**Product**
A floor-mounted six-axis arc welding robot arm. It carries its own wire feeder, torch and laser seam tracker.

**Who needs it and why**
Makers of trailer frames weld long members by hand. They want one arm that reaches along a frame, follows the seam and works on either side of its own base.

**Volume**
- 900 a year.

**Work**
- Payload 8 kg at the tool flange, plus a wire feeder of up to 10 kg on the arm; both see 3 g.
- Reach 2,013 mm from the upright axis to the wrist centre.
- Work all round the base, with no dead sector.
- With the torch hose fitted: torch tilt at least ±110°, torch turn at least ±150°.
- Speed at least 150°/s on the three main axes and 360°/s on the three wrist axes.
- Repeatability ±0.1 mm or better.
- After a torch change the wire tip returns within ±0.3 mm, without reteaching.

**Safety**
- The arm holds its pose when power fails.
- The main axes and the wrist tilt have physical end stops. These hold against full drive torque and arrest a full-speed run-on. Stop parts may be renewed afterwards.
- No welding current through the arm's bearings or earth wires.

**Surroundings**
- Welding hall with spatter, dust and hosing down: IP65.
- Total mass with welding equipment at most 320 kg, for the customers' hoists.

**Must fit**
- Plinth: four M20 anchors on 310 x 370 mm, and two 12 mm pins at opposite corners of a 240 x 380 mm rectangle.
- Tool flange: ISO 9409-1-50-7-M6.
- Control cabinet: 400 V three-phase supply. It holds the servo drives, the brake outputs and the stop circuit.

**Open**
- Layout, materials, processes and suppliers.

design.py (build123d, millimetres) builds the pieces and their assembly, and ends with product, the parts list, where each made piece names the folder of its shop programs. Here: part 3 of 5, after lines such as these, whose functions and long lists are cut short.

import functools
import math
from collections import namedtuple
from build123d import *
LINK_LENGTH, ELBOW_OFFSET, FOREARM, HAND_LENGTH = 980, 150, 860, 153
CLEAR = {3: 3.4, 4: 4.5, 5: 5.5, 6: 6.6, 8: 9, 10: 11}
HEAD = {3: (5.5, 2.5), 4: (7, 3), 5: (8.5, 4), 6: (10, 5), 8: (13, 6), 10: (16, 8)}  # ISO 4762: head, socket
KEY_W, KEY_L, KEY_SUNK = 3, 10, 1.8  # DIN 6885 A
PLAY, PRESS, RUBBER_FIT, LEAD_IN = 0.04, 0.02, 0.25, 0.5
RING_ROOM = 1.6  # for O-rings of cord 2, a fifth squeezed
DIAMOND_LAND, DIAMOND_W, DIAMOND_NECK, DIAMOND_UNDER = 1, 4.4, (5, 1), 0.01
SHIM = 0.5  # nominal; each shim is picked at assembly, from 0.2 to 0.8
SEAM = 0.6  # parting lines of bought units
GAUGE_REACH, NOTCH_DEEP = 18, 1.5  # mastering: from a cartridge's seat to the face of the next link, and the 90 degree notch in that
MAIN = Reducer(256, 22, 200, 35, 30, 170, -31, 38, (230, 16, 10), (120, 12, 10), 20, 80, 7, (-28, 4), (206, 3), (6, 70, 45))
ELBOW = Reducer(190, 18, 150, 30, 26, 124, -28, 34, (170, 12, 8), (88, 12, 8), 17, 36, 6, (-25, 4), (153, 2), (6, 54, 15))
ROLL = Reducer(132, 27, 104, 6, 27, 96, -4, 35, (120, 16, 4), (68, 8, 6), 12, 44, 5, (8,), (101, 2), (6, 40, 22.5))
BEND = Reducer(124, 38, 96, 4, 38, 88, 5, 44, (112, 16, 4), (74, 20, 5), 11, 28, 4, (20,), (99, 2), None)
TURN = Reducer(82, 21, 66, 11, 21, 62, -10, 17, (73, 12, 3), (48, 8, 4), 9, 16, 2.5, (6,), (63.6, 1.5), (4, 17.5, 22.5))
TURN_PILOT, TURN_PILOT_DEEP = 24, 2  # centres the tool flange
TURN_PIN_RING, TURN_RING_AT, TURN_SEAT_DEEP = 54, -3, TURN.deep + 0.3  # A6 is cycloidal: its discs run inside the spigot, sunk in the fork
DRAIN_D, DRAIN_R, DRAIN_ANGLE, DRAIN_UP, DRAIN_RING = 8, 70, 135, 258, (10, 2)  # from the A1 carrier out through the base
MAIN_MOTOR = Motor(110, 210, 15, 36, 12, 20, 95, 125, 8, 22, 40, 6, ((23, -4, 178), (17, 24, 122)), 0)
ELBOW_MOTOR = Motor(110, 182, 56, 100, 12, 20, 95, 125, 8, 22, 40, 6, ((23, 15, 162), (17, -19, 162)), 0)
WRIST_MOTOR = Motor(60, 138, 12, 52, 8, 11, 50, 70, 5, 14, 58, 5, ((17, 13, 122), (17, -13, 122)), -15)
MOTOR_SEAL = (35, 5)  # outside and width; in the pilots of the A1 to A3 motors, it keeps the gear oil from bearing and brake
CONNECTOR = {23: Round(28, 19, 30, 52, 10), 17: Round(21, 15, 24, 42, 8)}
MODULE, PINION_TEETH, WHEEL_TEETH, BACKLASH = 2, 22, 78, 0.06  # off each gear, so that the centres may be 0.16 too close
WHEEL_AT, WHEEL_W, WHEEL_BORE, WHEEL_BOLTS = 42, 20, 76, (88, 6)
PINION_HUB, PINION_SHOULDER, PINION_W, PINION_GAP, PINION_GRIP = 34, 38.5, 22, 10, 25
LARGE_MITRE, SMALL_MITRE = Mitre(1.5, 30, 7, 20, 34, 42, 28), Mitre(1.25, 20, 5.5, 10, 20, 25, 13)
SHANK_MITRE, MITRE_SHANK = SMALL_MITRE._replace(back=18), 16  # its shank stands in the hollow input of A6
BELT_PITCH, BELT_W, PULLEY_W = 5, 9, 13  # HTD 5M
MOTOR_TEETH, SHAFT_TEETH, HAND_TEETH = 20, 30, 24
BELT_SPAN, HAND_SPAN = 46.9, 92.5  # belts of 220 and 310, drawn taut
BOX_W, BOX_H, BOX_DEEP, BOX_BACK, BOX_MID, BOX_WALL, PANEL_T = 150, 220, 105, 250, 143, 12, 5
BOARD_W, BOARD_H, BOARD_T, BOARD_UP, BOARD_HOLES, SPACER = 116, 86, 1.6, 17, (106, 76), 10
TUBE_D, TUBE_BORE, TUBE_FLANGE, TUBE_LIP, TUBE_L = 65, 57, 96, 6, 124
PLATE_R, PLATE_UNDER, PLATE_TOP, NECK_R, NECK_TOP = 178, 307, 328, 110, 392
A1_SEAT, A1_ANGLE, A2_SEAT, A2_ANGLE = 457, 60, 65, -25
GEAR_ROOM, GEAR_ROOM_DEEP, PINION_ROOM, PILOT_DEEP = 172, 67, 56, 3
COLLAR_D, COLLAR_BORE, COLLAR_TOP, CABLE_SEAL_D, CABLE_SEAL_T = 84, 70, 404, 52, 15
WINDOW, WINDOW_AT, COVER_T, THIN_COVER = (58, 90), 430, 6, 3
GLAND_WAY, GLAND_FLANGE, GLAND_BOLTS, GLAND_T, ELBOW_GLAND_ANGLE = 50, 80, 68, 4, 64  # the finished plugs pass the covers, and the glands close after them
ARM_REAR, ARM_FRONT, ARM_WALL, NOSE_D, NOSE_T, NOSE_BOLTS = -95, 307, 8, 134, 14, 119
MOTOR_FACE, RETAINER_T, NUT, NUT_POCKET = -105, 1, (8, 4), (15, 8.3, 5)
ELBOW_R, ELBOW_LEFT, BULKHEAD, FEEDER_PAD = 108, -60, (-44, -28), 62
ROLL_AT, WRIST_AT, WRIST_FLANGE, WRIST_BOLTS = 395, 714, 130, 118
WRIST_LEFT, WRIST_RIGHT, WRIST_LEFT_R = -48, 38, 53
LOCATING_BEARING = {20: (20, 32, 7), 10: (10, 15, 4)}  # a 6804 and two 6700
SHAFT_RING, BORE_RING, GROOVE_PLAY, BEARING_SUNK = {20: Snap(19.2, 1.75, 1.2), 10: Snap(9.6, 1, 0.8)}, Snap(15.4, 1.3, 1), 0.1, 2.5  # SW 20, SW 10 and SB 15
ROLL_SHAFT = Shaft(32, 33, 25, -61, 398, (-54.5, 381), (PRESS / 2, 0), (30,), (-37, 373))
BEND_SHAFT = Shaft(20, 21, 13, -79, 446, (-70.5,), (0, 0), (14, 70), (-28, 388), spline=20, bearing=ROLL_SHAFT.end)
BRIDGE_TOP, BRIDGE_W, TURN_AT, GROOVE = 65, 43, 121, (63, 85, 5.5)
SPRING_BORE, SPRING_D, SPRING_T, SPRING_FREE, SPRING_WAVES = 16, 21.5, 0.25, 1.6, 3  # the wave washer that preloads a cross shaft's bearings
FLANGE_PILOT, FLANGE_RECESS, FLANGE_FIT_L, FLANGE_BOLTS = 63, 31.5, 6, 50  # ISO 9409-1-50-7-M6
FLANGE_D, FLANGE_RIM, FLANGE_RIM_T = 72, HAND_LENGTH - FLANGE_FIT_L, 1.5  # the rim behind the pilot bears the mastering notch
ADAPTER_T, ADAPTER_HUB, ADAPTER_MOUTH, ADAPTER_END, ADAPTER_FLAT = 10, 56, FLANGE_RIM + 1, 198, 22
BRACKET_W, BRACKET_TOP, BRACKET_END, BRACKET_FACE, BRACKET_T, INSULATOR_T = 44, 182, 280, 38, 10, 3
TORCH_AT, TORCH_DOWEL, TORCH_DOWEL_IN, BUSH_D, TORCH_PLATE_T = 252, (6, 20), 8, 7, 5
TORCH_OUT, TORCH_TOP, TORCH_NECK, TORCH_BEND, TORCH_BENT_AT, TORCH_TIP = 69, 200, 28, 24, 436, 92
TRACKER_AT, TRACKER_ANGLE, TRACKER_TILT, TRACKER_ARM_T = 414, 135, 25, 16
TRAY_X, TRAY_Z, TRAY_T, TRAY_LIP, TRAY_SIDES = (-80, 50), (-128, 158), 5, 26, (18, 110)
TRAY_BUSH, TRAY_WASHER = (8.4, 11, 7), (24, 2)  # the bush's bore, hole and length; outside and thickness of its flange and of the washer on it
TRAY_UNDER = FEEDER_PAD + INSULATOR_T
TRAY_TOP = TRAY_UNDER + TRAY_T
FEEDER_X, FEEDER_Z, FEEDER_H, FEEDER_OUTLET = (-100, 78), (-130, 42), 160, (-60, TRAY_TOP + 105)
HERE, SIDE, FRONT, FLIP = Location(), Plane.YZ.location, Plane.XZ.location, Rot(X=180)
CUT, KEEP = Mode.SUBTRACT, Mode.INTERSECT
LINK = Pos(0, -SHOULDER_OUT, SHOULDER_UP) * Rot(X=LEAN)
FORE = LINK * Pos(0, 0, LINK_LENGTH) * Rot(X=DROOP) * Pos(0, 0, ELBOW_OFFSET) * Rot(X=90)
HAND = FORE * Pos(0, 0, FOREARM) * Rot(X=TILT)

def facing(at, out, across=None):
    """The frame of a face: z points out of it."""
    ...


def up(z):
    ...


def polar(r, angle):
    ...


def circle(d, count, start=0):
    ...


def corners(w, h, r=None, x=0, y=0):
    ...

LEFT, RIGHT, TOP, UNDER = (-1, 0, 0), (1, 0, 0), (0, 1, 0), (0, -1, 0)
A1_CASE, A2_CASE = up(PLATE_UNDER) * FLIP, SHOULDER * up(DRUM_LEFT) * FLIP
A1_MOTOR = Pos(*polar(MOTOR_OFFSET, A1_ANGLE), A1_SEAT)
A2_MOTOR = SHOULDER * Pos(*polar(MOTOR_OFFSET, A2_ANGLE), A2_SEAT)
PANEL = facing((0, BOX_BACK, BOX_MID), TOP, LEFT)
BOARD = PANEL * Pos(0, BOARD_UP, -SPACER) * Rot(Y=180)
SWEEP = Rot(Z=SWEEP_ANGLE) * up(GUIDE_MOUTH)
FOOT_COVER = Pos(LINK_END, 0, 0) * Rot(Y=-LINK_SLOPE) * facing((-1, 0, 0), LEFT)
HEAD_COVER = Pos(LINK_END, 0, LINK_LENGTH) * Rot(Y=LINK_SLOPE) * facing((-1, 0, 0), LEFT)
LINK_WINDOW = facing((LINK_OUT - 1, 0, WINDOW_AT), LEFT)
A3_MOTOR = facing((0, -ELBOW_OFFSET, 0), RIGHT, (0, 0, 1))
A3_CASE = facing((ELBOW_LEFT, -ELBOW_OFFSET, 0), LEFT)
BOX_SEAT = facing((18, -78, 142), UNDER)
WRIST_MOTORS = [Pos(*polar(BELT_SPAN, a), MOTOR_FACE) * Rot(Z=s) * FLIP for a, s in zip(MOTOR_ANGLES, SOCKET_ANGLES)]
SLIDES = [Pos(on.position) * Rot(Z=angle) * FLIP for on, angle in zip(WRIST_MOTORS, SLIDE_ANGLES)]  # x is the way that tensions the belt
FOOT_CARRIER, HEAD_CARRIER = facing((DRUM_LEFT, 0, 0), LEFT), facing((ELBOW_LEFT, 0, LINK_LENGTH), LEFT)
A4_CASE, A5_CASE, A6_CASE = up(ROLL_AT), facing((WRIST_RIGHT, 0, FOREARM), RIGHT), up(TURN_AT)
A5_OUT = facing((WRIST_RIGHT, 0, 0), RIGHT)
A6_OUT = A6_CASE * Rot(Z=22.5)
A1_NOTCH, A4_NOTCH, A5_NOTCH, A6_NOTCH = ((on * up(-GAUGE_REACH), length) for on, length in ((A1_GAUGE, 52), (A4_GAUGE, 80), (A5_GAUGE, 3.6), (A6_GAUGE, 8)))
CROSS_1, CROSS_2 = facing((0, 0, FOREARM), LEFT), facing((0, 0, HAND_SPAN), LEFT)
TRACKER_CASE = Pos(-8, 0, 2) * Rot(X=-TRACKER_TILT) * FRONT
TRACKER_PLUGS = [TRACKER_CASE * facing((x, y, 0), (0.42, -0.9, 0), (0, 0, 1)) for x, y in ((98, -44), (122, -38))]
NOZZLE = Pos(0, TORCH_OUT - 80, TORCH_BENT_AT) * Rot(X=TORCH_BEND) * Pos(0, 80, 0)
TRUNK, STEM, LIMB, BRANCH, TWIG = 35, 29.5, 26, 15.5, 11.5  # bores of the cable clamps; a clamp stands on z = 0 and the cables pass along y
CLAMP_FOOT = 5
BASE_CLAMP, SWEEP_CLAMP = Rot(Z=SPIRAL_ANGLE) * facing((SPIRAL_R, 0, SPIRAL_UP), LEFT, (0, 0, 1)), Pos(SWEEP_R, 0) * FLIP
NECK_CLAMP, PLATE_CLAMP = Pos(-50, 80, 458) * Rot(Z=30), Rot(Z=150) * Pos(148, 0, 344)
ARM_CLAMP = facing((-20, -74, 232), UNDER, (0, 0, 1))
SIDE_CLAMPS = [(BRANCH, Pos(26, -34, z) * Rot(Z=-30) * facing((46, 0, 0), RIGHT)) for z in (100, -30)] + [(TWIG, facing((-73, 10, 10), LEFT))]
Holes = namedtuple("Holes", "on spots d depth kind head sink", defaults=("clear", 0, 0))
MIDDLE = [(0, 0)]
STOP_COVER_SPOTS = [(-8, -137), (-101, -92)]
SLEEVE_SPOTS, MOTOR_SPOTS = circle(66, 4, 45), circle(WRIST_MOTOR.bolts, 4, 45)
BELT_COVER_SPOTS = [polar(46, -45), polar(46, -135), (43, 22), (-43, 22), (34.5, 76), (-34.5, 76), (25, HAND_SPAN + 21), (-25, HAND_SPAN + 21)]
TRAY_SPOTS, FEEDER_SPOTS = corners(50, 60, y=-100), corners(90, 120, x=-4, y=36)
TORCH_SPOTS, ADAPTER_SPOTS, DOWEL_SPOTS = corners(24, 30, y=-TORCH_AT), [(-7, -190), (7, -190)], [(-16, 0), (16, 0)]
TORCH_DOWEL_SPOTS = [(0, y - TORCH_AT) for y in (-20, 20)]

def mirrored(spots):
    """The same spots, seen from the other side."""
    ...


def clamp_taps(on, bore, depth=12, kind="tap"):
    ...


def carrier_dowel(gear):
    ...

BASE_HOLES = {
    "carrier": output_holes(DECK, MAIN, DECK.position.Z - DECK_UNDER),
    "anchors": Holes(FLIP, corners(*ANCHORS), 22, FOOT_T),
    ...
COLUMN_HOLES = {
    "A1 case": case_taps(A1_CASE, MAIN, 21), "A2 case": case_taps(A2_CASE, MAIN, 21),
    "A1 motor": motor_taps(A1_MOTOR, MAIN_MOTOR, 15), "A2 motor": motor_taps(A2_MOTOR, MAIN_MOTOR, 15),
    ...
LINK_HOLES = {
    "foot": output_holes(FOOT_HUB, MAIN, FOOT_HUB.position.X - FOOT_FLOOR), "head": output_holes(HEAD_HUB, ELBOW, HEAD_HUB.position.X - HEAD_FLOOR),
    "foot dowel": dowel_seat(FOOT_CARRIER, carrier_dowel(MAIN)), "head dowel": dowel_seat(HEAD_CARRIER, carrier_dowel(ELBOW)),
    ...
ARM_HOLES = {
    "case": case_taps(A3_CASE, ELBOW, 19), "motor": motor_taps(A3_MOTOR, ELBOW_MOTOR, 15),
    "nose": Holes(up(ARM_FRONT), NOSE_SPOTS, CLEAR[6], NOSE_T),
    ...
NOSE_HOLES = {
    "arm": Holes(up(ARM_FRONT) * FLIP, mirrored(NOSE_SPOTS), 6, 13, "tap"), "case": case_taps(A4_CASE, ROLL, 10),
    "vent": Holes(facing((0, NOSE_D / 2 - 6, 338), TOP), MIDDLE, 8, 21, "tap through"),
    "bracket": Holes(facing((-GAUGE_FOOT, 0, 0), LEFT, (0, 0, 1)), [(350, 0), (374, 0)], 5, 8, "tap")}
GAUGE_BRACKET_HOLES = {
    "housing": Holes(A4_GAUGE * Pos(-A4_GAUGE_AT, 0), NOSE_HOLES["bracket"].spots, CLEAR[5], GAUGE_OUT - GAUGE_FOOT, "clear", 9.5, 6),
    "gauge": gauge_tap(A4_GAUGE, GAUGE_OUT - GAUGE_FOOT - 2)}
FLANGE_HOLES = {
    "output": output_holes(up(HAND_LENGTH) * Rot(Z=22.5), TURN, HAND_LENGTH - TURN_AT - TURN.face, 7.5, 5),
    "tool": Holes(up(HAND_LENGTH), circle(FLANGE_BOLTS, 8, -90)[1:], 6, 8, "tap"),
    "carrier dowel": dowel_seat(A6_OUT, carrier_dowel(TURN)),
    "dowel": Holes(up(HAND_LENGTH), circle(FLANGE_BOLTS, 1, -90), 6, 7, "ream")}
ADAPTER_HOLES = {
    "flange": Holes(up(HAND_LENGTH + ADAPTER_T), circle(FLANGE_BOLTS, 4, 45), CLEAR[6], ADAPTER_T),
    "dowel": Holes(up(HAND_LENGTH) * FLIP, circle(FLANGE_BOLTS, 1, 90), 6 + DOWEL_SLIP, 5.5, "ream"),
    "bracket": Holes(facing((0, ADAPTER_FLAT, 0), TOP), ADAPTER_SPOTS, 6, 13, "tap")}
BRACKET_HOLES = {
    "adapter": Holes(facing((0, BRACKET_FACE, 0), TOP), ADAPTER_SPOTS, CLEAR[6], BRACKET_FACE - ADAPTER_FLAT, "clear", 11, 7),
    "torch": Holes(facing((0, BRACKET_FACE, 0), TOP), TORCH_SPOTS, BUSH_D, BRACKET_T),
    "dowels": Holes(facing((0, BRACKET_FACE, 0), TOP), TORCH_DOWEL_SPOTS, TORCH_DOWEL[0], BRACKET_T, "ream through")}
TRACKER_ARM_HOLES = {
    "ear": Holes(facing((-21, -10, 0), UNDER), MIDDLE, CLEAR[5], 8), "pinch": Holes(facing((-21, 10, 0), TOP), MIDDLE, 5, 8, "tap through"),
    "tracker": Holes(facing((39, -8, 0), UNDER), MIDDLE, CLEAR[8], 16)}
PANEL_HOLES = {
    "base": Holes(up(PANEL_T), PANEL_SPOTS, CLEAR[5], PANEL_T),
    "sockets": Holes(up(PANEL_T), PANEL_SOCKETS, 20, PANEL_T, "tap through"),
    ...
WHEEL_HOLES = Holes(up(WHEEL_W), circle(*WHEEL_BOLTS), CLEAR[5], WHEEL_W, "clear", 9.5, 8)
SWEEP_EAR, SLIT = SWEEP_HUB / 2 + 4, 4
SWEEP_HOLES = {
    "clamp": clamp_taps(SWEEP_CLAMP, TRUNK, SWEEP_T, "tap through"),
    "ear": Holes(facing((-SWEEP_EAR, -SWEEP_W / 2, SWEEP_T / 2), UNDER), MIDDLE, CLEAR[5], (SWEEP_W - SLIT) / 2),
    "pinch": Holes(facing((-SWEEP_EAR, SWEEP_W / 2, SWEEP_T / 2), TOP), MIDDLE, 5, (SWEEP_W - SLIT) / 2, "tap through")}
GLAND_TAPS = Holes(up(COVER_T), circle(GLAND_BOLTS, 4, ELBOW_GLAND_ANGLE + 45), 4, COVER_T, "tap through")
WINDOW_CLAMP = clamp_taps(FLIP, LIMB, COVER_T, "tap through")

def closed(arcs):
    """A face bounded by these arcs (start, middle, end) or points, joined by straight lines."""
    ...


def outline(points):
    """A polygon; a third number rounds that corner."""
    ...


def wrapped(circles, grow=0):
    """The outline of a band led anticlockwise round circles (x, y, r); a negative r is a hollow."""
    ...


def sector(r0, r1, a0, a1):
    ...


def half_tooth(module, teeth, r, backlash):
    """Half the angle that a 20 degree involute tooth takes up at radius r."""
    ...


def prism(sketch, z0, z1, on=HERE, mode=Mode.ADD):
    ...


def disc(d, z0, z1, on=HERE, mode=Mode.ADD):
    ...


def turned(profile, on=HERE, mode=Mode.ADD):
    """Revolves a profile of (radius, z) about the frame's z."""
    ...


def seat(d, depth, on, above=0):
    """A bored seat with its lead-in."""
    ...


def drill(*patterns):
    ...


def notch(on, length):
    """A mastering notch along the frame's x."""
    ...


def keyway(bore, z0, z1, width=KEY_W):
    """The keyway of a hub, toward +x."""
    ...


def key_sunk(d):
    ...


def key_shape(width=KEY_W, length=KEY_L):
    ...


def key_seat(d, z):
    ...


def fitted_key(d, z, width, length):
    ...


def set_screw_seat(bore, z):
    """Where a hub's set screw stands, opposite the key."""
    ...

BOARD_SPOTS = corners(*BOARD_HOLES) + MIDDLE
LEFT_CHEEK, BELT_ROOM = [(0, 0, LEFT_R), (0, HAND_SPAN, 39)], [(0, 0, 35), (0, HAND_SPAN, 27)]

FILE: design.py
def make_belt_cover():
    with BuildPart() as part:
        prism(wrapped(LEFT_CHEEK, -0.5), 0, THIN_COVER)
        drill(Holes(up(THIN_COVER), BELT_COVER_SPOTS, CLEAR[4], THIN_COVER))
    return part.part


FLANGE_SPIGOT = [(r, TURN_AT + TURN.face - z) for r, z in ((0, TURN_PILOT_DEEP), (TURN_PILOT / 2 - 0.3, TURN_PILOT_DEEP), ((TURN_PILOT - PRESS) / 2, TURN_PILOT_DEEP - 0.3), ((TURN_PILOT - PRESS) / 2, 0))]
TOOL_FLANGE = [*FLANGE_SPIGOT, (TURN.out / 2 - 1, TURN_AT + TURN.face), (TURN.out / 2 - 0.5, TURN_AT + TURN.face + 0.5), (TURN.out / 2 - 0.5, FLANGE_RIM - FLANGE_RIM_T),
               (FLANGE_D / 2, FLANGE_RIM - FLANGE_RIM_T), (FLANGE_D / 2, FLANGE_RIM), ((FLANGE_PILOT - PLAY) / 2, FLANGE_RIM), ((FLANGE_PILOT - PLAY) / 2, HAND_LENGTH - LEAD_IN),
               (FLANGE_PILOT / 2 - LEAD_IN, HAND_LENGTH), (FLANGE_RECESS / 2 + LEAD_IN, HAND_LENGTH), (FLANGE_RECESS / 2, HAND_LENGTH - LEAD_IN), (FLANGE_RECESS / 2, HAND_LENGTH - FLANGE_FIT_L), (0, HAND_LENGTH - FLANGE_FIT_L)]


def make_tool_flange():
    with BuildPart() as part:
        turned(TOOL_FLANGE)
        notch(*A6_NOTCH)
        drill(*FLANGE_HOLES.values())
    return part.part


# ---------------------------------------------------------------- mounts of the welding equipment
ADAPTER = [(0, HAND_LENGTH), (FLANGE_PILOT / 2, HAND_LENGTH), (FLANGE_PILOT / 2, ADAPTER_MOUTH + LEAD_IN), (FLANGE_PILOT / 2 + LEAD_IN, ADAPTER_MOUTH), (FLANGE_D / 2, ADAPTER_MOUTH),
           (FLANGE_D / 2, HAND_LENGTH + ADAPTER_T - 1), (FLANGE_D / 2 - 1, HAND_LENGTH + ADAPTER_T), (ADAPTER_HUB / 2, HAND_LENGTH + ADAPTER_T),
           (ADAPTER_HUB / 2, ADAPTER_END - 1), (ADAPTER_HUB / 2 - 1, ADAPTER_END), (0, ADAPTER_END)]

def make_adapter():
    with BuildPart() as part:
        turned(ADAPTER)
        for angle in (45, 135, 225, 315):
            prism(wrapped([(FLANGE_BOLTS / 2, 0, 6), (FLANGE_D / 2, 0, 6)]), HAND_LENGTH + ADAPTER_T, ADAPTER_END, Rot(Z=angle), CUT)
        prism(corners(ADAPTER_HUB, 20, y=ADAPTER_FLAT + 10), BRACKET_TOP, ADAPTER_END, mode=CUT)
        seat(ADAPTER_HOLES["dowel"].d, 1, ADAPTER_HOLES["dowel"].on * Pos(ADAPTER_HOLES["dowel"].spots[0]))
        drill(*ADAPTER_HOLES.values())
    return part.part


TORCH_BRACKET = [(ADAPTER_FLAT, BRACKET_TOP), (BRACKET_FACE, BRACKET_TOP, 1), (BRACKET_FACE, BRACKET_END, 1), (BRACKET_FACE - BRACKET_T, BRACKET_END, 1),
                 (BRACKET_FACE - BRACKET_T, ADAPTER_END + 22, 10), (ADAPTER_FLAT, ADAPTER_END + 4, 4)]


def make_torch_bracket():
    with BuildPart() as part:
        prism(TORCH_BRACKET, -BRACKET_W / 2, BRACKET_W / 2, SIDE)
        drill(*BRACKET_HOLES.values())
    return part.part


INSULATOR = corners(BRACKET_W, 54, 3, y=-TORCH_AT)


def make_insulator():
    with BuildPart() as part:
        prism(INSULATOR, 0, INSULATOR_T)
        drill(Holes(up(INSULATOR_T), TORCH_SPOTS + TORCH_DOWEL_SPOTS, BUSH_D, INSULATOR_T))
    return part.part


def make_torch_plate():
    with BuildPart() as part:
        prism(INSULATOR, 0, TORCH_PLATE_T)
        drill(Holes(up(TORCH_PLATE_T), TORCH_SPOTS, CLEAR[5], TORCH_PLATE_T))
    return part.part


TRACKER_ARM = [(48, -8, 2), (48, 8, 2), (21, 8, 6), (11, 21, 14), (-11, 21, 12), (-15.5, 10, 3.5), (-28, 10, 2), (-28, -10, 2), (-15.5, -10, 3.5), (-11, -21, 12), (11, -21, 14), (21, -8, 6)]


def make_tracker_arm():
    with BuildPart() as part:
        prism(TRACKER_ARM, -TRACKER_ARM_T / 2, TRACKER_ARM_T / 2)
        seat(TORCH_NECK, TRACKER_ARM_T, up(TRACKER_ARM_T / 2))
        prism(corners(30, SLIT, x=-20), -TRACKER_ARM_T, TRACKER_ARM_T, mode=CUT)
        drill(*TRACKER_ARM_HOLES.values())
    return part.part


TRAY = facing((0, TRAY_UNDER, TRAY_Z[1]), TOP)
TRAY_HOLES = ((TRAY_SPOTS, TRAY_BUSH[1]), (FEEDER_SPOTS, CLEAR[6]))
FEEDER_INSULATOR = corners(80, 206, 3, y=-40) + [(40, -40, 3), (32, -32, 4), (32, -16, 4), (40, -8, 3)]  # covers the three pads, with a notch for a screw of the feeder


def make_feeder_insulator():
    with BuildPart() as part:
        prism(FEEDER_INSULATOR, 0, INSULATOR_T)
        drill(Holes(up(INSULATOR_T), TRAY_SPOTS, TRAY_BUSH[1], INSULATOR_T))
    return part.part


def angle_section(long, high, t):
    return [(0, 0, 2 * t), (long, 0), (long, t), (t, t, t), (t, high), (0, high)]


def make_feeder_bracket():
    with BuildPart() as part:
        prism(angle_section(TRAY_Z[1] - TRAY_Z[0], TRAY_LIP, TRAY_T), *TRAY_X, SIDE)
        for x, way in zip(TRAY_X, (1, -1)):
            prism([(x + way * (u - 3 * TRAY_T), *rest) for u, *rest in angle_section(4 * TRAY_T, TRAY_LIP, TRAY_T)], -TRAY_SIDES[1], -TRAY_SIDES[0], FRONT)
        drill(*[Holes(Pos(0, TRAY_Z[1], TRAY_T), spots, d, TRAY_T) for spots, d in TRAY_HOLES])
    return part.part


# ---------------------------------------------------------------- bought parts
def make_ring(bore, d, width, z=0):
    with BuildPart() as part:
        disc(d, z, z + width)
        if bore:
            disc(bore, z, z + width, mode=CUT)
    return part.part


def raceway(bore, d, width, play=0):
    """Where the rings of a ball bearing part; the row of balls is one bead on the inner ring."""
    r, half, high = bore / 2 + max(0.16 * (d - bore), 1.1) + play, width / 4 + play, width / 6
    return [[(r, width)], [(r, width / 2 + half), (r + high, width / 2), (r, width / 2 - half)], [(r, 0)]]


def make_inner_ring(bore, d, width):
    with BuildPart() as part:
        turned(closed([[(bore / 2, 0)], [(bore / 2, width)], *raceway(bore, d, width)]))
    return part.part


def make_outer_ring(bore, d, width):
    with BuildPart() as part:
        turned(closed([[p] for p in ((d / 2 - 0.3, 0), (d / 2, 0.3), (d / 2, width - 0.3), (d / 2 - 0.3, width))] + raceway(bore, d, width, PLAY / 2)))
    return part.part


def make_lip_seal(bore, d, width, bite=0.2):
    with BuildPart() as part:
        turned([(bore / 2 + 1, 0), (d / 2, 0), (d / 2, width), (d / 2 - 0.8, width), (d / 2 - 0.8, 1), (bore / 2 + 1.5, 1), (bore / 2 + 0.8, width), (bore / 2, width), (bore / 2 - bite, width - 1)])
    return part.part


def make_o_ring(bore, cord):
    with BuildPart() as part:
        Torus((bore + cord) / 2, cord / 2)
    return part.part


def o_ring_groove(bore, cord):
    turned(corners(1.35 * cord, 1.6 * cord, x=(bore + cord) / 2), mode=CUT)


def hexagon(flats):
    return circle(flats / math.cos(math.radians(30)), 6)


def screw_heads(on, spots, d):
    """Heads of the screws that belong to a bought unit."""
    for spot in spots:
        disc(d, -1, 0.3 * d, on * Pos(spot))
        prism(hexagon(0.45 * d), 0.05 * d, d, on * Pos(spot), CUT)


@functools.cache
def make_screw(d, length):
    head, socket = HEAD[d]
    with BuildPart() as part:
        turned([(0, -length), (0.4 * d, -length), (d / 2, 0.1 * d - length), (d / 2, 0), (head / 2, 0), (head / 2, 0.9 * d), (0.45 * head, d), (0, d)])
        prism(hexagon(socket), 0.45 * d, d, mode=CUT)
    return part.part


def make_set_screw():
    with BuildPart() as part:
        turned([(0, -5), (1.5, -5), (2, -4.5), (2, 0), (0, 0)])
        prism(hexagon(2), -2, 0, mode=CUT)
    return part.part


def make_key():
    with BuildPart() as part:
        prism(key_shape(), 0, KEY_W)
    return part.part


def make_screw_plug(thread, length, head, high, socket):
    with BuildPart() as part:
        turned([(0, -length), (thread / 2, -length), (thread / 2, 0), (head / 2, 0), (head / 2, high, 1), (0, high)])
        prism(hexagon(socket), 1, high, mode=CUT)
    return part.part


def make_flush_plug(thread, length, socket):
    with BuildPart() as part:
        disc(thread, -length, 0)
        prism(hexagon(socket), -length / 2, 0, mode=CUT)
    return part.part


def make_mastering_cartridge():
    sleeve = make_screw_plug(6, 8, 10, 4, 4)
    with BuildPart() as part:
        add(sleeve)
        turned([(0, 1 - GAUGE_REACH), (1, 2.5 - GAUGE_REACH), (1, 0), (0, 0)])
    return part.part


def make_dowel(d, length, pull=0):
    r = (d + PRESS / 2 * (1 + d // 8)) / 2
    with BuildPart() as part:
        turned([(0, 0), (0.9 * r, 0), (r, 0.1 * r), (r, length - 0.1 * r), (0.9 * r, length), (0, length)])
        if pull:
            drill(Holes(up(length), MIDDLE, pull, 2 * pull))
    return part.part


def make_diamond_pin(d, length, tip, pull=0):
    """A dowel whose tip is relieved to two lands, ahead of a neck in which the wheel runs out: it locates along y, and gives along x."""
    dowel, half = make_dowel(d, length, pull), [(DIAMOND_LAND / 2, -d / 2), (DIAMOND_W / 2, 0), (DIAMOND_LAND / 2, d / 2)]
    diamond = outline(half + [(-x, -y) for x, y in half]) & Face(Wire.make_circle((d - DIAMOND_UNDER) / 2))
    with BuildPart() as part:
        add(dowel)
        prism(Face(Wire.make_circle(d)) - diamond, 0, tip - DIAMOND_NECK[1], mode=CUT)
        prism(Face(Wire.make_circle(d)) - Face(Wire.make_circle(DIAMOND_NECK[0] / 2)), tip - DIAMOND_NECK[1], tip, mode=CUT)
    return part.part


def make_square_nut():
    with BuildPart() as part:
        prism(corners(NUT[0], NUT[0], 0.5), 0, NUT[1])
        disc(5, 0, NUT[1], mode=CUT)
    return part.part


def make_bearing_spring():
    """A wave washer at its free height."""
    wave = [(angle, (SPRING_FREE - SPRING_T) * math.sin(math.radians(SPRING_WAVES * angle / 2)) ** 2) for angle in range(0, 360, 15)]
    rims = [Edge.make_spline([Vector(*polar(d / 2, angle), z) for angle, z in wave], periodic=True) for d in (SPRING_BORE, SPRING_D)]
    with BuildPart() as part:
        prism(Face.make_surface_from_curves(*rims), 0, SPRING_T)
    return part.part


def make_earth_stud(d, flats):
    with BuildPart() as part:
        disc(d, -PANEL_T, 1)
        disc(2 * d, 1, 2)
        prism(hexagon(flats), 2, 2 + 0.7 * d)
    return part.part


def make_snap_ring(ring):
    bore = ring.groove - 2 * ring.wide * (ring is BORE_RING)
    with BuildPart() as part:
        prism(sector(bore / 2, bore / 2 + ring.wide, 15, 345), 0, ring.thick)
    return part.part


def make_spacer():
    with BuildPart() as part:
        prism(hexagon(5.5), 0, SPACER)
        disc(3, -4, 0)
        disc(3, 3, SPACER, mode=CUT)
    return part.part


def make_tray_bush():
    (bore, hole, long), (flange, t) = TRAY_BUSH, TRAY_WASHER
    with BuildPart() as part:
        disc(flange, 0, t)
        disc(hole - 0.2, -long, 0)
        disc(bore, -long, t, mode=CUT)
    return part.part


def make_buffer(b):
    with BuildPart() as part:
        turned([(0, -b.stud), (b.thread / 2, -b.stud), (b.thread / 2, 0), (b.d / 2, 0), (b.d / 2, b.long, round(b.long / 10)), (0, b.long)])
    return part.part


def seal_start(gear):
    return min(gear.nose, gear.face) - gear.race - 1


def seal_place(gear):
    """The output seal stands with its lip toward the oil or grease."""
    return up(seal_start(gear) + gear.race) * FLIP


def make_reducer_case(gear):
    r, spigot = gear.d / 2, (gear.spigot - PLAY) / 2
    nose = [(spigot, gear.thick), (spigot, gear.nose)] if gear.nose > gear.thick else []
    with BuildPart() as part:
        turned([(gear.out / 2 + 0.3, -gear.deep), (spigot - LEAD_IN, -gear.deep), (spigot, LEAD_IN - gear.deep), (spigot, 0), (r - 0.8, 0), (r, 0.8),
                (r, gear.thick - 0.8), (r - 0.8, gear.thick), *nose, (gear.out / 2 + 0.3, gear.nose)])
        for z in gear.races:
            disc(gear.out + 2 * gear.race, z, z + 2 * gear.race, mode=CUT)
        disc(gear.out + 2 * gear.race, seal_start(gear), seal_start(gear) + gear.race, mode=CUT)
        if gear is TURN:
            turned([(TURN_PIN_RING / 2, -gear.deep), (spigot - LEAD_IN, -gear.deep), (spigot - LEAD_IN, 2), (TURN_PIN_RING / 2, 2)])
        if gear in (ROLL, TURN):
            turned(corners(gear.ring[1], 1.4 * gear.ring[1], x=sum(gear.ring) / 2, y=TURN_RING_AT if gear is TURN else -gear.deep / 2), mode=CUT)
        else:
            o_ring_groove(*gear.ring)
        if gear is BEND:
            notch(*A5_NOTCH)
        drill(Holes(up(gear.thick), circle(*gear.case_bolts[:2]), CLEAR[gear.case_bolts[2]], gear.thick))
    return part.part


def make_main_bearing(gear):
    return make_ring(gear.out - 2 * gear.race, gear.out + 2 * gear.race, 2 * gear.race)


def make_output_seal(gear):
    return make_lip_seal(gear.out - PLAY, gear.out + 2 * gear.race, gear.race, 0.11 * gear.race)


def output_taps(gear):
    return Holes(up(gear.face), circle(*gear.out_bolts[:2]), gear.out_bolts[2], gear.tapped)


OIL_PORT = Pos(*polar(DRAIN_R, -DRAIN_ANGLE), MAIN.face)


def make_reducer_output(gear):
    r = (gear.out - PLAY) / 2
    with BuildPart() as part:
        turned([(0, gear.rear), (r, gear.rear), (r, gear.face - LEAD_IN), (r - LEAD_IN, gear.face), (0, gear.face)])
        for z in gear.races:
            turned(corners(2 * gear.race + PLAY, 2 * gear.race + PLAY, x=gear.out / 2, y=z + gear.race), mode=CUT)
        disc(gear.input + PLAY, gear.rear, gear.face * (0.7 if gear in (BEND, TURN) else 1), mode=CUT)
        disc(gear.input + 7, gear.rear + 4 - PLAY, gear.rear + 9 + PLAY, mode=CUT)
        drill(output_taps(gear), carrier_dowel(gear) if gear.dowel else Holes(up(gear.face), DOWEL_SPOTS, 6 + PRESS, 8))
        if gear is TURN:
            disc(TURN_PILOT, gear.face - TURN_PILOT_DEEP - 0.5, gear.face, mode=CUT)
            turned([(TURN_PIN_RING / 2 - 0.3, gear.rear), (r, gear.rear), (r, 2.3), (TURN_PIN_RING / 2 - 0.3, 2.3)], mode=CUT)
        if gear is MAIN:  # the oil way, with a branch to the bore and to the oil side of the seal; at A2 the link arm shuts it
            drill(Holes(OIL_PORT, MIDDLE, DRAIN_D, gear.face - gear.rear, "clear", DRAIN_RING[0] + 2.1 * DRAIN_RING[1], RING_ROOM))
            for start, end, z in ((0, DRAIN_R, gear.face - 5), (DRAIN_R, r, seal_start(gear) - 2)):
                disc(3.5, start, end, up(z) * Rot(Z=-DRAIN_ANGLE) * SIDE, CUT)
    return part.part


WHEEL_TAPS = Holes(up(-WHEEL_AT) * FLIP, circle(*WHEEL_BOLTS), 5, 10)
ROLL_HUB, ROLL_SET = -22, -14


def input_front(gear):
    return round(0.6 * gear.face)


def make_reducer_input(gear):
    front = input_front(gear)
    with BuildPart() as part:
        disc(gear.input + 6, gear.rear + 4, gear.rear + 9)
        if gear is MAIN:
            disc(gear.input, -WHEEL_AT, front)
            disc(98, -WHEEL_AT, 10 - WHEEL_AT)
            disc(WHEEL_BORE - PLAY, -WHEEL_AT - 5, -WHEEL_AT)
            disc(TUBE_D + 3, -WHEEL_AT - 5, front, mode=CUT)
            drill(WHEEL_TAPS)
        elif gear is ELBOW:
            mouth, floor = ELBOW_LEFT + PINION_GAP, ELBOW_LEFT + ELBOW_MOTOR.reach
            disc(gear.input, mouth, front)
            disc(ELBOW_MOTOR.shaft, mouth, floor, mode=CUT)
            keyway(ELBOW_MOTOR.shaft, mouth, floor, ELBOW_MOTOR.key)
            disc(CLEAR[8], floor, front, mode=CUT)
        elif gear is ROLL:
            disc(gear.input, ROLL_HUB, front)
            disc(ROLL_SHAFT.d - 3, ROLL_HUB, front, mode=CUT)
            disc(ROLL_SHAFT.d, ROLL_HUB, ROLL_SHAFT.end + LOCATING_BEARING[BEND_SHAFT.d][2] - ROLL_AT, mode=CUT)  # the shaft's end shuts the 6804 in
            keyway(ROLL_SHAFT.d, ROLL_HUB, ROLL_SET + KEY_L)
            disc(4, -6, 5, set_screw_seat(ROLL_SHAFT.d, ROLL_SET), CUT)
        elif gear is BEND:
            back = LARGE_MITRE.back - WRIST_RIGHT
            disc(gear.input, back, front)
            disc(LARGE_MITRE.bore, back - 15, back)
            key_seat(LARGE_MITRE.bore, back - 8)
        else:
            back = SHANK_MITRE.back + HAND_SPAN - TURN_AT
            disc(gear.input, back, front)
            disc(SHANK_MITRE.bore + PLAY, back, back + MITRE_SHANK + 1, mode=CUT)
            keyway(SHANK_MITRE.bore, back, back + MITRE_SHANK)
    return part.part


def motor_sockets(motor):
    """Thread and mouth of the power and the resolver socket; z points the way the plug comes out."""
    return [(size, Pos(motor.side / 2 + CONNECTOR[size].high, y, z) * Rot(X=180 - motor.swivel) * up(CONNECTOR[size].neck)) for size, y, z in motor.sockets]


def motor_inside(motor):
    """Outside diameter, width and place of what sits round the rotor's shaft."""
    bearing = (2 * motor.shaft, round(0.06 * motor.body))
    return {"front": (*bearing, 4), "rear": (*bearing, round(0.62 * motor.body)), "brake": (0.7 * motor.side, round(0.14 * motor.body), round(0.71 * motor.body)),
            "resolver": (0.5 * motor.side, round(0.09 * motor.body), round(0.88 * motor.body))}


def make_motor_part(motor, part):
    return make_ring(motor.shaft + (0 if part == "front" else 0.4), *motor_inside(motor)[part][:2])


def make_motor_seal(motor):
    return make_lip_seal(motor.shaft - PLAY, *MOTOR_SEAL)


def make_motor_stator(motor):
    half, inner, inside = motor.side / 2, motor.side / 2 - motor.notch, motor_inside(motor)
    corner = [(half, inner, 3), (inner, inner, 4), (inner, half, 3)]
    fluted = [(x * c - y * s, x * s + y * c, r) for c, s in ((1, 0), (0, 1), (-1, 0), (0, -1)) for x, y, r in corner]
    end = motor.body + motor.cap
    with BuildPart() as part:
        prism(fluted, motor.flange, motor.body)
        chamfer(part.faces().sort_by(Axis.Z)[-1].edges(), 2)
        prism(corners(motor.side, motor.side, 5), 0, motor.flange)
        disc(motor.pilot - PLAY, -PILOT_DEEP, 0)
        seam = outline(corners(motor.side + 2, motor.side + 2)) - Face(outline(fluted).outer_wire().offset_2d(-SEAM))
        for z in (0.2 * motor.body, (0.55 if motor is ELBOW_MOTOR else 0.93) * motor.body):  # joints of the end shields
            prism(seam, z, z + SEAM, mode=CUT)
        if motor is MAIN_MOTOR:
            turned([(0, motor.body), (motor.cap_d / 2, motor.body), (motor.cap_d / 2 - 2, motor.body + 2), (motor.cap_d / 2 - 2, end - 5), (motor.cap_d / 2, end - 5), (motor.cap_d / 2, end, 1.5), (0, end)])
            prism(hexagon(12), end - 6, end, mode=CUT)
            for x, y in corners(2 * inner, 2 * half - 13):  # screws of the rear cover, in the flutes
                screw_heads(facing((x, y, motor.body - 8), (x, 0, 0)), MIDDLE, 6)
        else:
            turned([(0, motor.body), (motor.cap_d / 2, motor.body), (motor.cap_d / 2 - 1, end - 2, 2), (motor.cap_d / 5, end - 2), (motor.cap_d / 5 - 1, end), (0, end)])
        if motor is ELBOW_MOTOR:  # flutes for the cap's screws
            drill(Holes(up(end), circle(motor.cap_d - 6, 4, 22.5), 12, motor.cap - 8))
            screw_heads(up(motor.body + 8), circle(motor.cap_d - 9, 4, 22.5), 7)
        for size, mouth in motor_sockets(motor):
            c = CONNECTOR[size]
            prism(corners(c.d - 2, c.d - 2, 3), -c.high - 1, c.d / 2, mouth * up(-c.neck) * SIDE)
            disc(size, -c.neck, 0, mouth)
            if motor is ELBOW_MOTOR:  # flange of the socket
                foot = mouth * up(-c.neck) * SIDE * up(2 - c.high)
                prism(corners(c.d + 8, c.d + 4, 3), -3, 0, foot)
                screw_heads(foot, corners(c.d + 3, c.d - 2), 4)
        disc(motor.shaft + 0.5, -PILOT_DEEP, motor.body - 2, mode=CUT)
        disc(half + 1, 4 + inside["front"][1], inside["rear"][2], mode=CUT)
        for d, width, z in inside.values():
            disc(d, z, z + width, mode=CUT)
        if motor is not WRIST_MOTOR:
            o_ring_groove(*BEND.ring)
            disc(MOTOR_SEAL[0], -PILOT_DEEP, MOTOR_SEAL[1] - PILOT_DEEP, mode=CUT)
        drill(Holes(up(motor.flange), circle(motor.bolts, 4, 45), CLEAR[motor.screw], motor.flange))
    return part.part


def shaft_tap(motor):
    return Holes(up(-motor.reach) * FLIP, MIDDLE, 8, 19)


def make_motor_rotor(motor):
    inside = motor_inside(motor)
    start, end, key = 4 + inside["front"][1], inside["rear"][2], motor.reach - 16
    with BuildPart() as part:
        disc(motor.shaft - PLAY, -motor.reach, motor.body - 4)
        disc(motor.shaft + 4, start + PLAY, end - PLAY)
        disc(motor.side / 2, start + 8, end - 8)
        fitted_key(motor.shaft, -12 - key / 2, motor.key, key)
        if motor is not WRIST_MOTOR:
            drill(shaft_tap(motor))
    return part.part


def make_plug(size):
    c = CONNECTOR[size]
    with BuildPart() as part:
        turned([(size / 2, -c.grip), (c.d / 2, -c.grip), (c.d / 2, 8), (c.d / 2 - 2, 9), (c.d / 2 - 2, c.long - 12), (c.d / 3, c.long), (0, c.long), (0, 0), (size / 2, 0)])
        prism(hexagon(c.d - 4), c.long - 14, c.long - 6)
    return part.part


def make_panel_socket():
    with BuildPart() as part:
        disc(20, -10, 0)
        prism(hexagon(22), 0, 4)
        disc(17, 4, 18)
        disc(14, 8, 18, mode=CUT)
    return part.part


def make_motor_socket():
    with BuildPart() as part:
        prism(corners(140, 43, 4), 0, 4)
        prism(corners(120, 43, 5), 4, 28)
        prism(corners(110, 34, 3), -12, 0)
        prism(corners(113, 36, 3), 16, 28, mode=CUT)
        drill(Holes(up(4), PANEL_HOLES["motor socket"].spots, CLEAR[4], 4))
    return part.part


def clamp_height(bore):
    return bore / 2 + 6


def make_cable_clamp(bore):
    with BuildPart() as part:
        prism(corners(bore + 30, 20, 4), 0, CLAMP_FOOT)
        prism(wrapped([(0, clamp_height(bore), bore / 2 + 4), (-bore / 2 - 3, 1, 1), (bore / 2 + 3, 1, 1)]), -10, 10, FRONT)
        disc(bore, -10, 10, up(clamp_height(bore)) * FRONT, CUT)
        drill(Holes(up(CLAMP_FOOT), clamp_taps(HERE, bore).spots, CLEAR[5], CLAMP_FOOT))
    return part.part


def gland_flange():
    disc(GLAND_WAY - 0.5, -COVER_T, 0)
    disc(GLAND_FLANGE, 0, GLAND_T)
    drill(Holes(up(GLAND_T), circle(GLAND_BOLTS, 4, 45), CLEAR[4], GLAND_T))


def make_gland():
    with BuildPart() as part:
        gland_flange()
        disc(38, GLAND_T, 16)
        disc(LIMB, -COVER_T, 16, mode=CUT)
    return part.part


ELBOW_BEND, ELBOW_FOOT = 42, 7
ELBOW_MOUTH = facing((ELBOW_BEND, 0, ELBOW_FOOT + ELBOW_BEND), RIGHT)


def make_elbow_gland():
    bend = Axis((ELBOW_BEND, 0, ELBOW_FOOT), TOP)
    with BuildPart() as part:
        gland_flange()
        disc(41, GLAND_T, ELBOW_FOOT)
        revolve(up(ELBOW_FOOT) * Face(Wire.make_circle(18)), bend, 90)
        disc(40, 0, 14, ELBOW_MOUTH)
        disc(31, -COVER_T, ELBOW_FOOT, mode=CUT)
        revolve(up(ELBOW_FOOT) * Face(Wire.make_circle(15.5)), bend, 90, mode=CUT)
        disc(LIMB, 0, 14, ELBOW_MOUTH, CUT)
    return part.part


def make_mitre(mitre):
    """A mitre gear with its apex at the origin and its hub toward +z."""
    m, lean = mitre.module, math.sqrt(0.5)
    r = m * mitre.teeth / 2
    flank = [((r + h * m * lean) / (r - h * m * lean), half_tooth(m, mitre.teeth / lean, r / lean + h * m, 0.1) / lean) for h in (-1.25, 0, 1)]
    rays = [polar(slope, 360 * k / mitre.teeth + side * half) for k in range(mitre.teeth) for side in (-1, 1) for slope, half in flank[::-side]]
    small, tip, root = 1 - mitre.face * lean / r, 0.95 * m * lean, 1.6 * m * lean
    with BuildPart() as part:
        loft([up(z) * outline([(x * z, y * z) for x, y in rays]) for z in (0.5 * r, 1.3 * r)], ruled=True)
        turned([(0, (r + root) * small), ((r - root) * small, (r + root) * small), ((r + tip) * small, (r - tip) * small), (r + tip, r - tip), (r - root, r + root), (0, r + root)], mode=KEEP)
        disc(mitre.hub, r + root, mitre.back - SHIM - 1)
        disc(mitre.collar, mitre.back - SHIM - 1, mitre.back - SHIM)
        if mitre is SHANK_MITRE:
            disc(mitre.bore, mitre.back - SHIM, mitre.back + MITRE_SHANK)
            key_seat(mitre.bore, mitre.back + MITRE_SHANK / 2)
        else:
            disc(mitre.bore, 0, mitre.back, mode=CUT)
            disc(mitre.bore + 4, 0, mitre.back - 16, mode=CUT)
            keyway(mitre.bore, 0, mitre.back)
            disc(4, -6, 5, set_screw_seat(mitre.bore, mitre.back - 6), CUT)
    return part.part


def pulley_radius(teeth):
    return teeth * BELT_PITCH / math.tau - 0.57


def make_pulley(teeth, bore):
    r = pulley_radius(teeth)
    with BuildPart() as part:
        turned([(0, 0), (r - 1.5, 0), (r, 1.5), (r, PULLEY_W), (0, PULLEY_W)])
        drill(Holes(up(PULLEY_W), circle(2 * r - 1, teeth), 3.1, PULLEY_W))
        disc(2 * r + 4, PULLEY_W - 1, PULLEY_W)  # a motor belt runs between one flange of each pulley, and slides on over their chamfers
        if teeth == HAND_TEETH:
            disc(2 * r + 4, 0, 1)
            disc(SMALL_MITRE.collar + 0.6, -2, 0)
        else:
            disc(4, -6, 20, set_screw_seat(bore, PULLEY_W / 2), CUT)
        disc(bore, -2, PULLEY_W, mode=CUT)
        keyway(bore, -2, PULLEY_W, WRIST_MOTOR.key if teeth == MOTOR_TEETH else KEY_W)
    return part.part


def make_belt(teeth, other, span, *idlers):
    pulleys = [(0, 0, pulley_radius(teeth)), (span, 0, pulley_radius(other)), *[(x, y, -d / 2 - 1.6) for x, y, d in idlers]]
    with BuildPart() as part:
        prism(wrapped(pulleys, 1.6), 0, BELT_W)  # the belt's teeth
        prism(wrapped(pulleys), 0, BELT_W, mode=CUT)
    return part.part


BOX_SOCKETS = [facing((40, y, 24), RIGHT) for y in (-15, 15)]


def make_interface_box():
    with BuildPart() as part:
        prism(corners(44, 60, 4, x=4), 0, 38)
        for mouth in BOX_SOCKETS:
            disc(17, -15, 0, mouth)
        drill(Holes(up(38), ARM_HOLES["box"].spots, CLEAR[5], 38, "clear", 10, 30))
    return part.part


FEEDER_TAPS = Holes(facing((0, TRAY_TOP, 0), UNDER), mirrored(FEEDER_SPOTS), 6, 12)
FEEDER_SOCKET = Pos(5, TRAY_TOP + 28, FEEDER_Z[1] + 14)


def make_feeder():
    bottom, (x0, x1), (z0, z1) = TRAY_TOP, FEEDER_X, FEEDER_Z
    with BuildPart() as part:
        prism(corners(x1 - x0, FEEDER_H, 4, (x0 + x1) / 2, bottom + FEEDER_H / 2), z0, z1)
        prism(corners(FEEDER_H - 24, z1 - z0 - 20, 6, bottom + FEEDER_H / 2, (z0 + z1) / 2), x1, x1 + 2, SIDE)  # door over the drive rolls
        disc(12, x1, x1 + 8, SIDE * Pos(bottom + 28, z1 - 24))
        disc(22, z0 - 30, z0, Pos(FEEDER_OUTLET))  # wire inlet
        for d, x in ((24, -20), (12, 20)):
            disc(d, z0 - 20, z0, Pos(x, bottom + 40))  # welding current socket and gas nipple
        disc(36, z1, z1 + 12, Pos(FEEDER_OUTLET))
        disc(17, -14, 0, FEEDER_SOCKET)
        screw_heads(up(z1), corners(x1 - x0 - 36, FEEDER_H - 24, None, (x0 + x1) / 2, bottom + FEEDER_H / 2), 9)
        disc(14, z1, z1 + 5, Pos(32, bottom + 37))  # inching button
        prism(corners(30, 16, 2, 28, bottom + 65), z1, z1 + 3)  # gas test switch
        drill(FEEDER_TAPS)
    return part.part


def make_hose_coupling():
    with BuildPart() as part:
        turned([(18, 0), (27, 0), (27, 22), (25, 24), (23, 70), (26, 72), (26, 100, 4), (15, 104), (15, 120), (0, 120), (0, 12), (18, 12)])
    return part.part


TORCH_TAPS = Holes(facing((0, BRACKET_FACE + INSULATOR_T, 0), UNDER), mirrored(TORCH_SPOTS), 5, 10)
TORCH_DOWEL_SEATS = Holes(TORCH_TAPS.on, mirrored(TORCH_DOWEL_SPOTS), TORCH_DOWEL[0] + PRESS, TORCH_TAPS.depth)
SENSOR_GLAND = (-21, TORCH_OUT + 2, 214)

def make_torch_mount():
    with BuildPart() as part:
        prism(corners(52, 2 * (TORCH_OUT - BRACKET_FACE - INSULATOR_T), 9, y=TORCH_OUT), 222, 284)
        disc(62, 222, 284, Pos(0, TORCH_OUT - 2), KEEP)
        prism(hexagon(26), TORCH_TOP, 222, Pos(0, TORCH_OUT))
        prism(outline(corners(80, 80)) - Face(Wire.make_circle(31 - SEAM)), 227, 227 + SEAM, Pos(0, TORCH_OUT - 2), CUT)  # joint of the lid
        for side in (1, -1):
            prism(corners(2 * SEAM, 60, None, 26 * side, TORCH_OUT), 227, 227 + SEAM, mode=CUT)
        screw_heads(Pos(0, TORCH_OUT - 1, 222), circle(46, 4, 45), 7)
        prism(sector(24, 33, 35, 115), 236, 282, Pos(0, TORCH_OUT - 2))  # terminal cover
        for z in (241, 277):
            disc(6, 30, 35, Pos(0, TORCH_OUT - 2, z) * Rot(Z=43) * SIDE)
        for side in (RIGHT, LEFT):  # clamping screws of the holder, sunk in its flanks
            flank = facing((22 * side[0], BRACKET_FACE + 15, TORCH_AT), side)
            prism(corners(14, 48, 6), 0, 6, flank, CUT)
            screw_heads(flank, [(0, -16), (0, 16)], 9)
        prism(hexagon(8), 0, 9, Pos(SENSOR_GLAND))
        drill(TORCH_TAPS, TORCH_DOWEL_SEATS)
    return part.part


def make_torch_boot():
    with BuildPart() as part:
        turned([(0, 284), (33, 284, 3), (33, 312, 3), (29, 317, 2), (34, 324, 4), (27, 354, 3), (0, 354)], Pos(0, TORCH_OUT))
    return part.part


def make_torch_neck():
    with BuildPart() as part:
        turned([(0, 354), (20, 354), (20, 391, 2), (TORCH_NECK / 2, 391), (TORCH_NECK / 2, 428), (10, 432), (10, TORCH_BENT_AT), (0, TORCH_BENT_AT)], Pos(0, TORCH_OUT))
        for angle, z in ((22, 360), (60, 360), (-12, 375)):  # clamping screws, sunk in the collar
            disc(7, 18.5, 21, Pos(0, TORCH_OUT, z) * Rot(Z=angle) * SIDE, CUT)
            prism(hexagon(3), 16, 21, Pos(0, TORCH_OUT, z) * Rot(Z=angle) * SIDE, CUT)
        revolve(Pos(0, TORCH_OUT, TORCH_BENT_AT) * Face(Wire.make_circle(10)), Axis((0, TORCH_OUT - 80, TORCH_BENT_AT), RIGHT), TORCH_BEND)
        turned([(0, 0), (10, 0), (10, 20), (12.5, 22), (12.5, 62), (9, TORCH_TIP - 12), (7.5, TORCH_TIP - 12), (7.5, 60), (3, 60), (3, TORCH_TIP - 13),
                (0.6, TORCH_TIP - 11), (0.6, TORCH_TIP), (0, TORCH_TIP)], NOZZLE)  # gas nozzle, contact tip and wire
    return part.part


TRACKER_TAP = Holes(facing((39, 8, 0), UNDER), MIDDLE, 8, 12)


def make_tracker():
    case = outline([(142, -40, 3), (81, -54, 3), (61, 22, 3), (47, 56, 3), (121, 73, 3), (168, 26, 3)])
    seam = Face(case.outer_wire().offset_2d(1)) - Face(case.outer_wire().offset_2d(-SEAM))
    with BuildPart() as part:
        prism(case, -27, 27, TRACKER_CASE)
        chamfer([e for f in part.faces().sort_by(SortBy.AREA)[-2:] for e in f.edges()], 2)
        prism(seam, 23, 23 + SEAM, TRACKER_CASE, CUT)  # side cover
        screw_heads(TRACKER_CASE * up(27), [(137, -34), (86, -46), (71, 12), (57, 51), (119, 65), (159, 24), (107, -1)], 4.5)
        prism(corners(46, 7, 2), -SEAM, 0, TRACKER_CASE * Pos(116, -28, 27) * Rot(Z=13), CUT)  # recess for the label
        prism(corners(50, 12, 2, 54, 14), -10, 10)
        prism([(76, -28), (69, -30, 1), (56, 19, 1), (63, 21)], -27, 2, TRACKER_CASE)  # mounting plate
        for plug in TRACKER_PLUGS:
            turned([(0, 0), (9, 0), (9, 26), (7.5, 27), (7.5, 44), (5, 52), (0, 52)], plug)
        prism(corners(44, 30, 4), -2, 5, TRACKER_CASE * facing((84, 65, 0), (-0.216, 0.976, 0), (0.976, 0.216, 0)), CUT)  # window
        drill(TRACKER_TAP)
    return part.part


# ---------------------------------------------------------------- places
A1_INPUT, A2_INPUT = A1_CASE * Rot(Z=-A1_ANGLE), A2_CASE * Rot(Z=-A2_ANGLE)
A1_WHEEL, A2_WHEEL = A1_INPUT * WHEEL_TAPS.on, A2_INPUT * WHEEL_TAPS.on
A1_ROTOR, A2_ROTOR = A1_MOTOR * Rot(Z=A1_ANGLE + 180 / PINION_TEETH), A2_MOTOR * Rot(Z=A2_ANGLE + 180 / PINION_TEETH)
A3_ROTOR = FORE * A3_CASE * up(ELBOW_LEFT) * FLIP
CASES = [A1_CASE, A2_CASE, FORE * A3_CASE, FORE * A4_CASE, FORE * A5_CASE, HAND * A6_CASE]
MOTORS = [A1_MOTOR, A2_MOTOR, FORE * A3_MOTOR] + [FORE * on for on in WRIST_MOTORS]
MOTOR_KINDS = [MAIN_MOTOR] * 2 + [ELBOW_MOTOR] + [WRIST_MOTOR] * 3
CARTRIDGES = [FORE * CROSS_1, HAND * CROSS_2]
CROSSES = [on * Rot(Z=180 / SMALL_MITRE.teeth) for on in CARTRIDGES]
PLUGS = {f"A{k + 1} {use}": (size, on * mouth) for k, (on, motor) in enumerate(zip(MOTORS, MOTOR_KINDS)) for use, (size, mouth) in zip(("power", "resolver"), motor_sockets(motor))}
PLUGS |= {use: (17, FORE * BOX_SEAT * mouth) for use, mouth in zip(("feeder", "tracker"), BOX_SOCKETS)}
CLAMPS = {"base": (TRUNK, BASE_CLAMP), "sweep": (TRUNK, SWEEP * SWEEP_CLAMP), "neck": (STEM, NECK_CLAMP), "plate": (LIMB, PLATE_CLAMP),
          "link": (LIMB, LINK * LINK_WINDOW * FLIP), "arm": (LIMB, FORE * ARM_CLAMP),
          **{f"side {k + 1}": (bore, FORE * on) for k, (bore, on) in enumerate(SIDE_CLAMPS)}}
FOOT_GLAND, GLAND = (LINK * cover * up(COVER_T) * Rot(Z=ELBOW_GLAND_ANGLE) for cover in (FOOT_COVER, HEAD_COVER))
CABLE_SEAL = up(COLLAR_TOP - CABLE_SEAL_T)
CARRIERS = [A1_CASE, LINK * FOOT_CARRIER, LINK * HEAD_CARRIER, CASES[3], HAND * A5_OUT, HAND * A6_OUT]
MOTOR_BOLTS = [FORE * on * Pos(spot) for on in SLIDES for spot in MOTOR_SPOTS]
COUPLING = FORE * Pos(*FEEDER_OUTLET, FEEDER_Z[1])


def over(frame, holes, grip=0):
    """The places that lie a grip above each of these holes."""
    return [frame * holes.on * Pos(x, y, grip) for x, y in holes.spots]


def radial(frame, hole):
    """The floor of a dowel hole, with x pointing away from the pilot."""
    (x, y), = hole.spots
    return frame * hole.on * Pos(x, y, -hole.depth) * Rot(Z=math.degrees(math.atan2(y, x)))


def key_at(frame, d, z):
    return frame * up(z) * SIDE * up(d / 2 - key_sunk(d))


# Tightened by torque: class 12.9 in iron and steel; class 8.8, to its own torque, wherever head or thread bears on aluminium, whose castings are ordered in temper T6.
# All screws and set screws go in with thread locker, which also seals the tapped holes that go through.
SCREWS = {  # body, thread, length, places
    "A1 carrier": ("base", 10, 35, over(A1_CASE, output_taps(MAIN), BASE_HOLES["carrier"].depth)),
    "floor": ("base", 4, 8, over(HERE, BASE_HOLES["floor"], THIN_COVER)),
    "panel": ("base", 5, 14, over(HERE, BASE_HOLES["panel"], PANEL_T)),
    "motor socket": ("base", 4, 8, over(PANEL, PANEL_HOLES["motor socket"], 4)),
    "board": ("base", 3, 6, [BOARD * Pos(x, y, BOARD_T) for x, y in BOARD_SPOTS]),
    "base clamp": ("base", 5, 14, over(HERE, clamp_taps(BASE_CLAMP, TRUNK), CLAMP_FOOT)),
    "sweep clamp": ("column", 5, 14, over(SWEEP, SWEEP_HOLES["clamp"], CLAMP_FOOT)),
    "sweep arm": ("column", 5, 25, over(SWEEP, SWEEP_HOLES["ear"])),
    **{f"{axis} case": ("column", 10, 40, over(HERE, COLUMN_HOLES[f"{axis} case"], MAIN.thick)) for axis in ("A1", "A2")},
    **{f"{axis} motor": ("column", 8, 25, over(HERE, COLUMN_HOLES[f"{axis} motor"], MAIN_MOTOR.flange)) for axis in ("A1", "A2")},
    **{f"{axis} wheel": (f"{axis} input", 5, 20, over(on, WHEEL_HOLES, -WHEEL_HOLES.sink)) for axis, on in (("A1", A1_WHEEL), ("A2", A2_WHEEL))},
    **{f"{axis} pinion": (f"{axis} rotor", 8, 40, over(on, shaft_tap(MAIN_MOTOR), PINION_GRIP)) for axis, on in (("A1", A1_ROTOR), ("A2", A2_ROTOR))},
    "column clamps": ("column", 5, 14, over(HERE, COLUMN_HOLES["neck clamp"], CLAMP_FOOT) + over(HERE, COLUMN_HOLES["plate clamp"], CLAMP_FOOT)),
    "stop cover": ("column", 5, 10, [Pos(x, y, PLATE_TOP + THIN_COVER) for x, y in STOP_COVER_SPOTS]),
    **{end: ("link", d, length, [on * FLIP for on in over(LINK, LINK_HOLES[end], -LINK_HOLES[end].depth)]) for end, d, length in (("foot", 10, 35), ("head", 8, 30))},
    **{cover: ("link", 5, 14, over(LINK, LINK_HOLES[cover], COVER_T)) for cover in ("foot cover", "head cover", "window")},
    "link clamp": ("link", 5, 10, over(LINK * LINK_WINDOW, WINDOW_CLAMP, CLAMP_FOOT)),
    **{f"{end} gland": ("link", 4, 10, over(LINK * cover, GLAND_TAPS, GLAND_T)) for end, cover in (("foot", FOOT_COVER), ("head", HEAD_COVER))},
    "A3 case": ("arm", 8, 35, over(FORE, ARM_HOLES["case"], ELBOW.thick)),
    "A3 motor": ("arm", 8, 25, over(FORE, ARM_HOLES["motor"], ELBOW_MOTOR.flange)),
    "A3 pinion": ("A3 rotor", 8, 55, over(A3_ROTOR, shaft_tap(ELBOW_MOTOR), 40)),
    "nose": ("arm", 6, 25, over(FORE, NOSE_HOLES["arm"], NOSE_T)),
    "A4 case": ("arm", 4, 35, over(FORE, NOSE_HOLES["case"], ROLL.thick)),
    "motor plate": ("arm", 6, 20, over(FORE, ARM_HOLES["rear"], ARM_REAR - MOTOR_FACE)),
    **{f"A{k + 4} motor": ("arm", 5, 16, [on * up(WRIST_MOTOR.flange) for on in MOTOR_BOLTS[4 * k:4 * k + 4]]) for k in range(3)},
    "gauge bracket": ("arm", 5, 16, over(FORE, GAUGE_BRACKET_HOLES["housing"], -GAUGE_BRACKET_HOLES["housing"].sink)),
    "arm cover": ("arm", 4, 8, over(FORE, ARM_HOLES["window"], THIN_COVER)),
    "box": ("arm", 5, 16, over(FORE, ARM_HOLES["box"], 8)),
    **{name: ("arm", 5, 14, over(FORE, ARM_HOLES[name], CLAMP_FOOT)) for name in ("clamp", "side clamp 1", "side clamp 2", "side clamp 3")},
    "tray": ("arm", 8, 25, over(FORE, ARM_HOLES["tray"], INSULATOR_T + TRAY_T + 2 * TRAY_WASHER[1])),  # to 8 Nm only, as they bear on plastic
    "feeder": ("arm", 6, 12, over(FORE, FEEDER_TAPS, TRAY_T)),
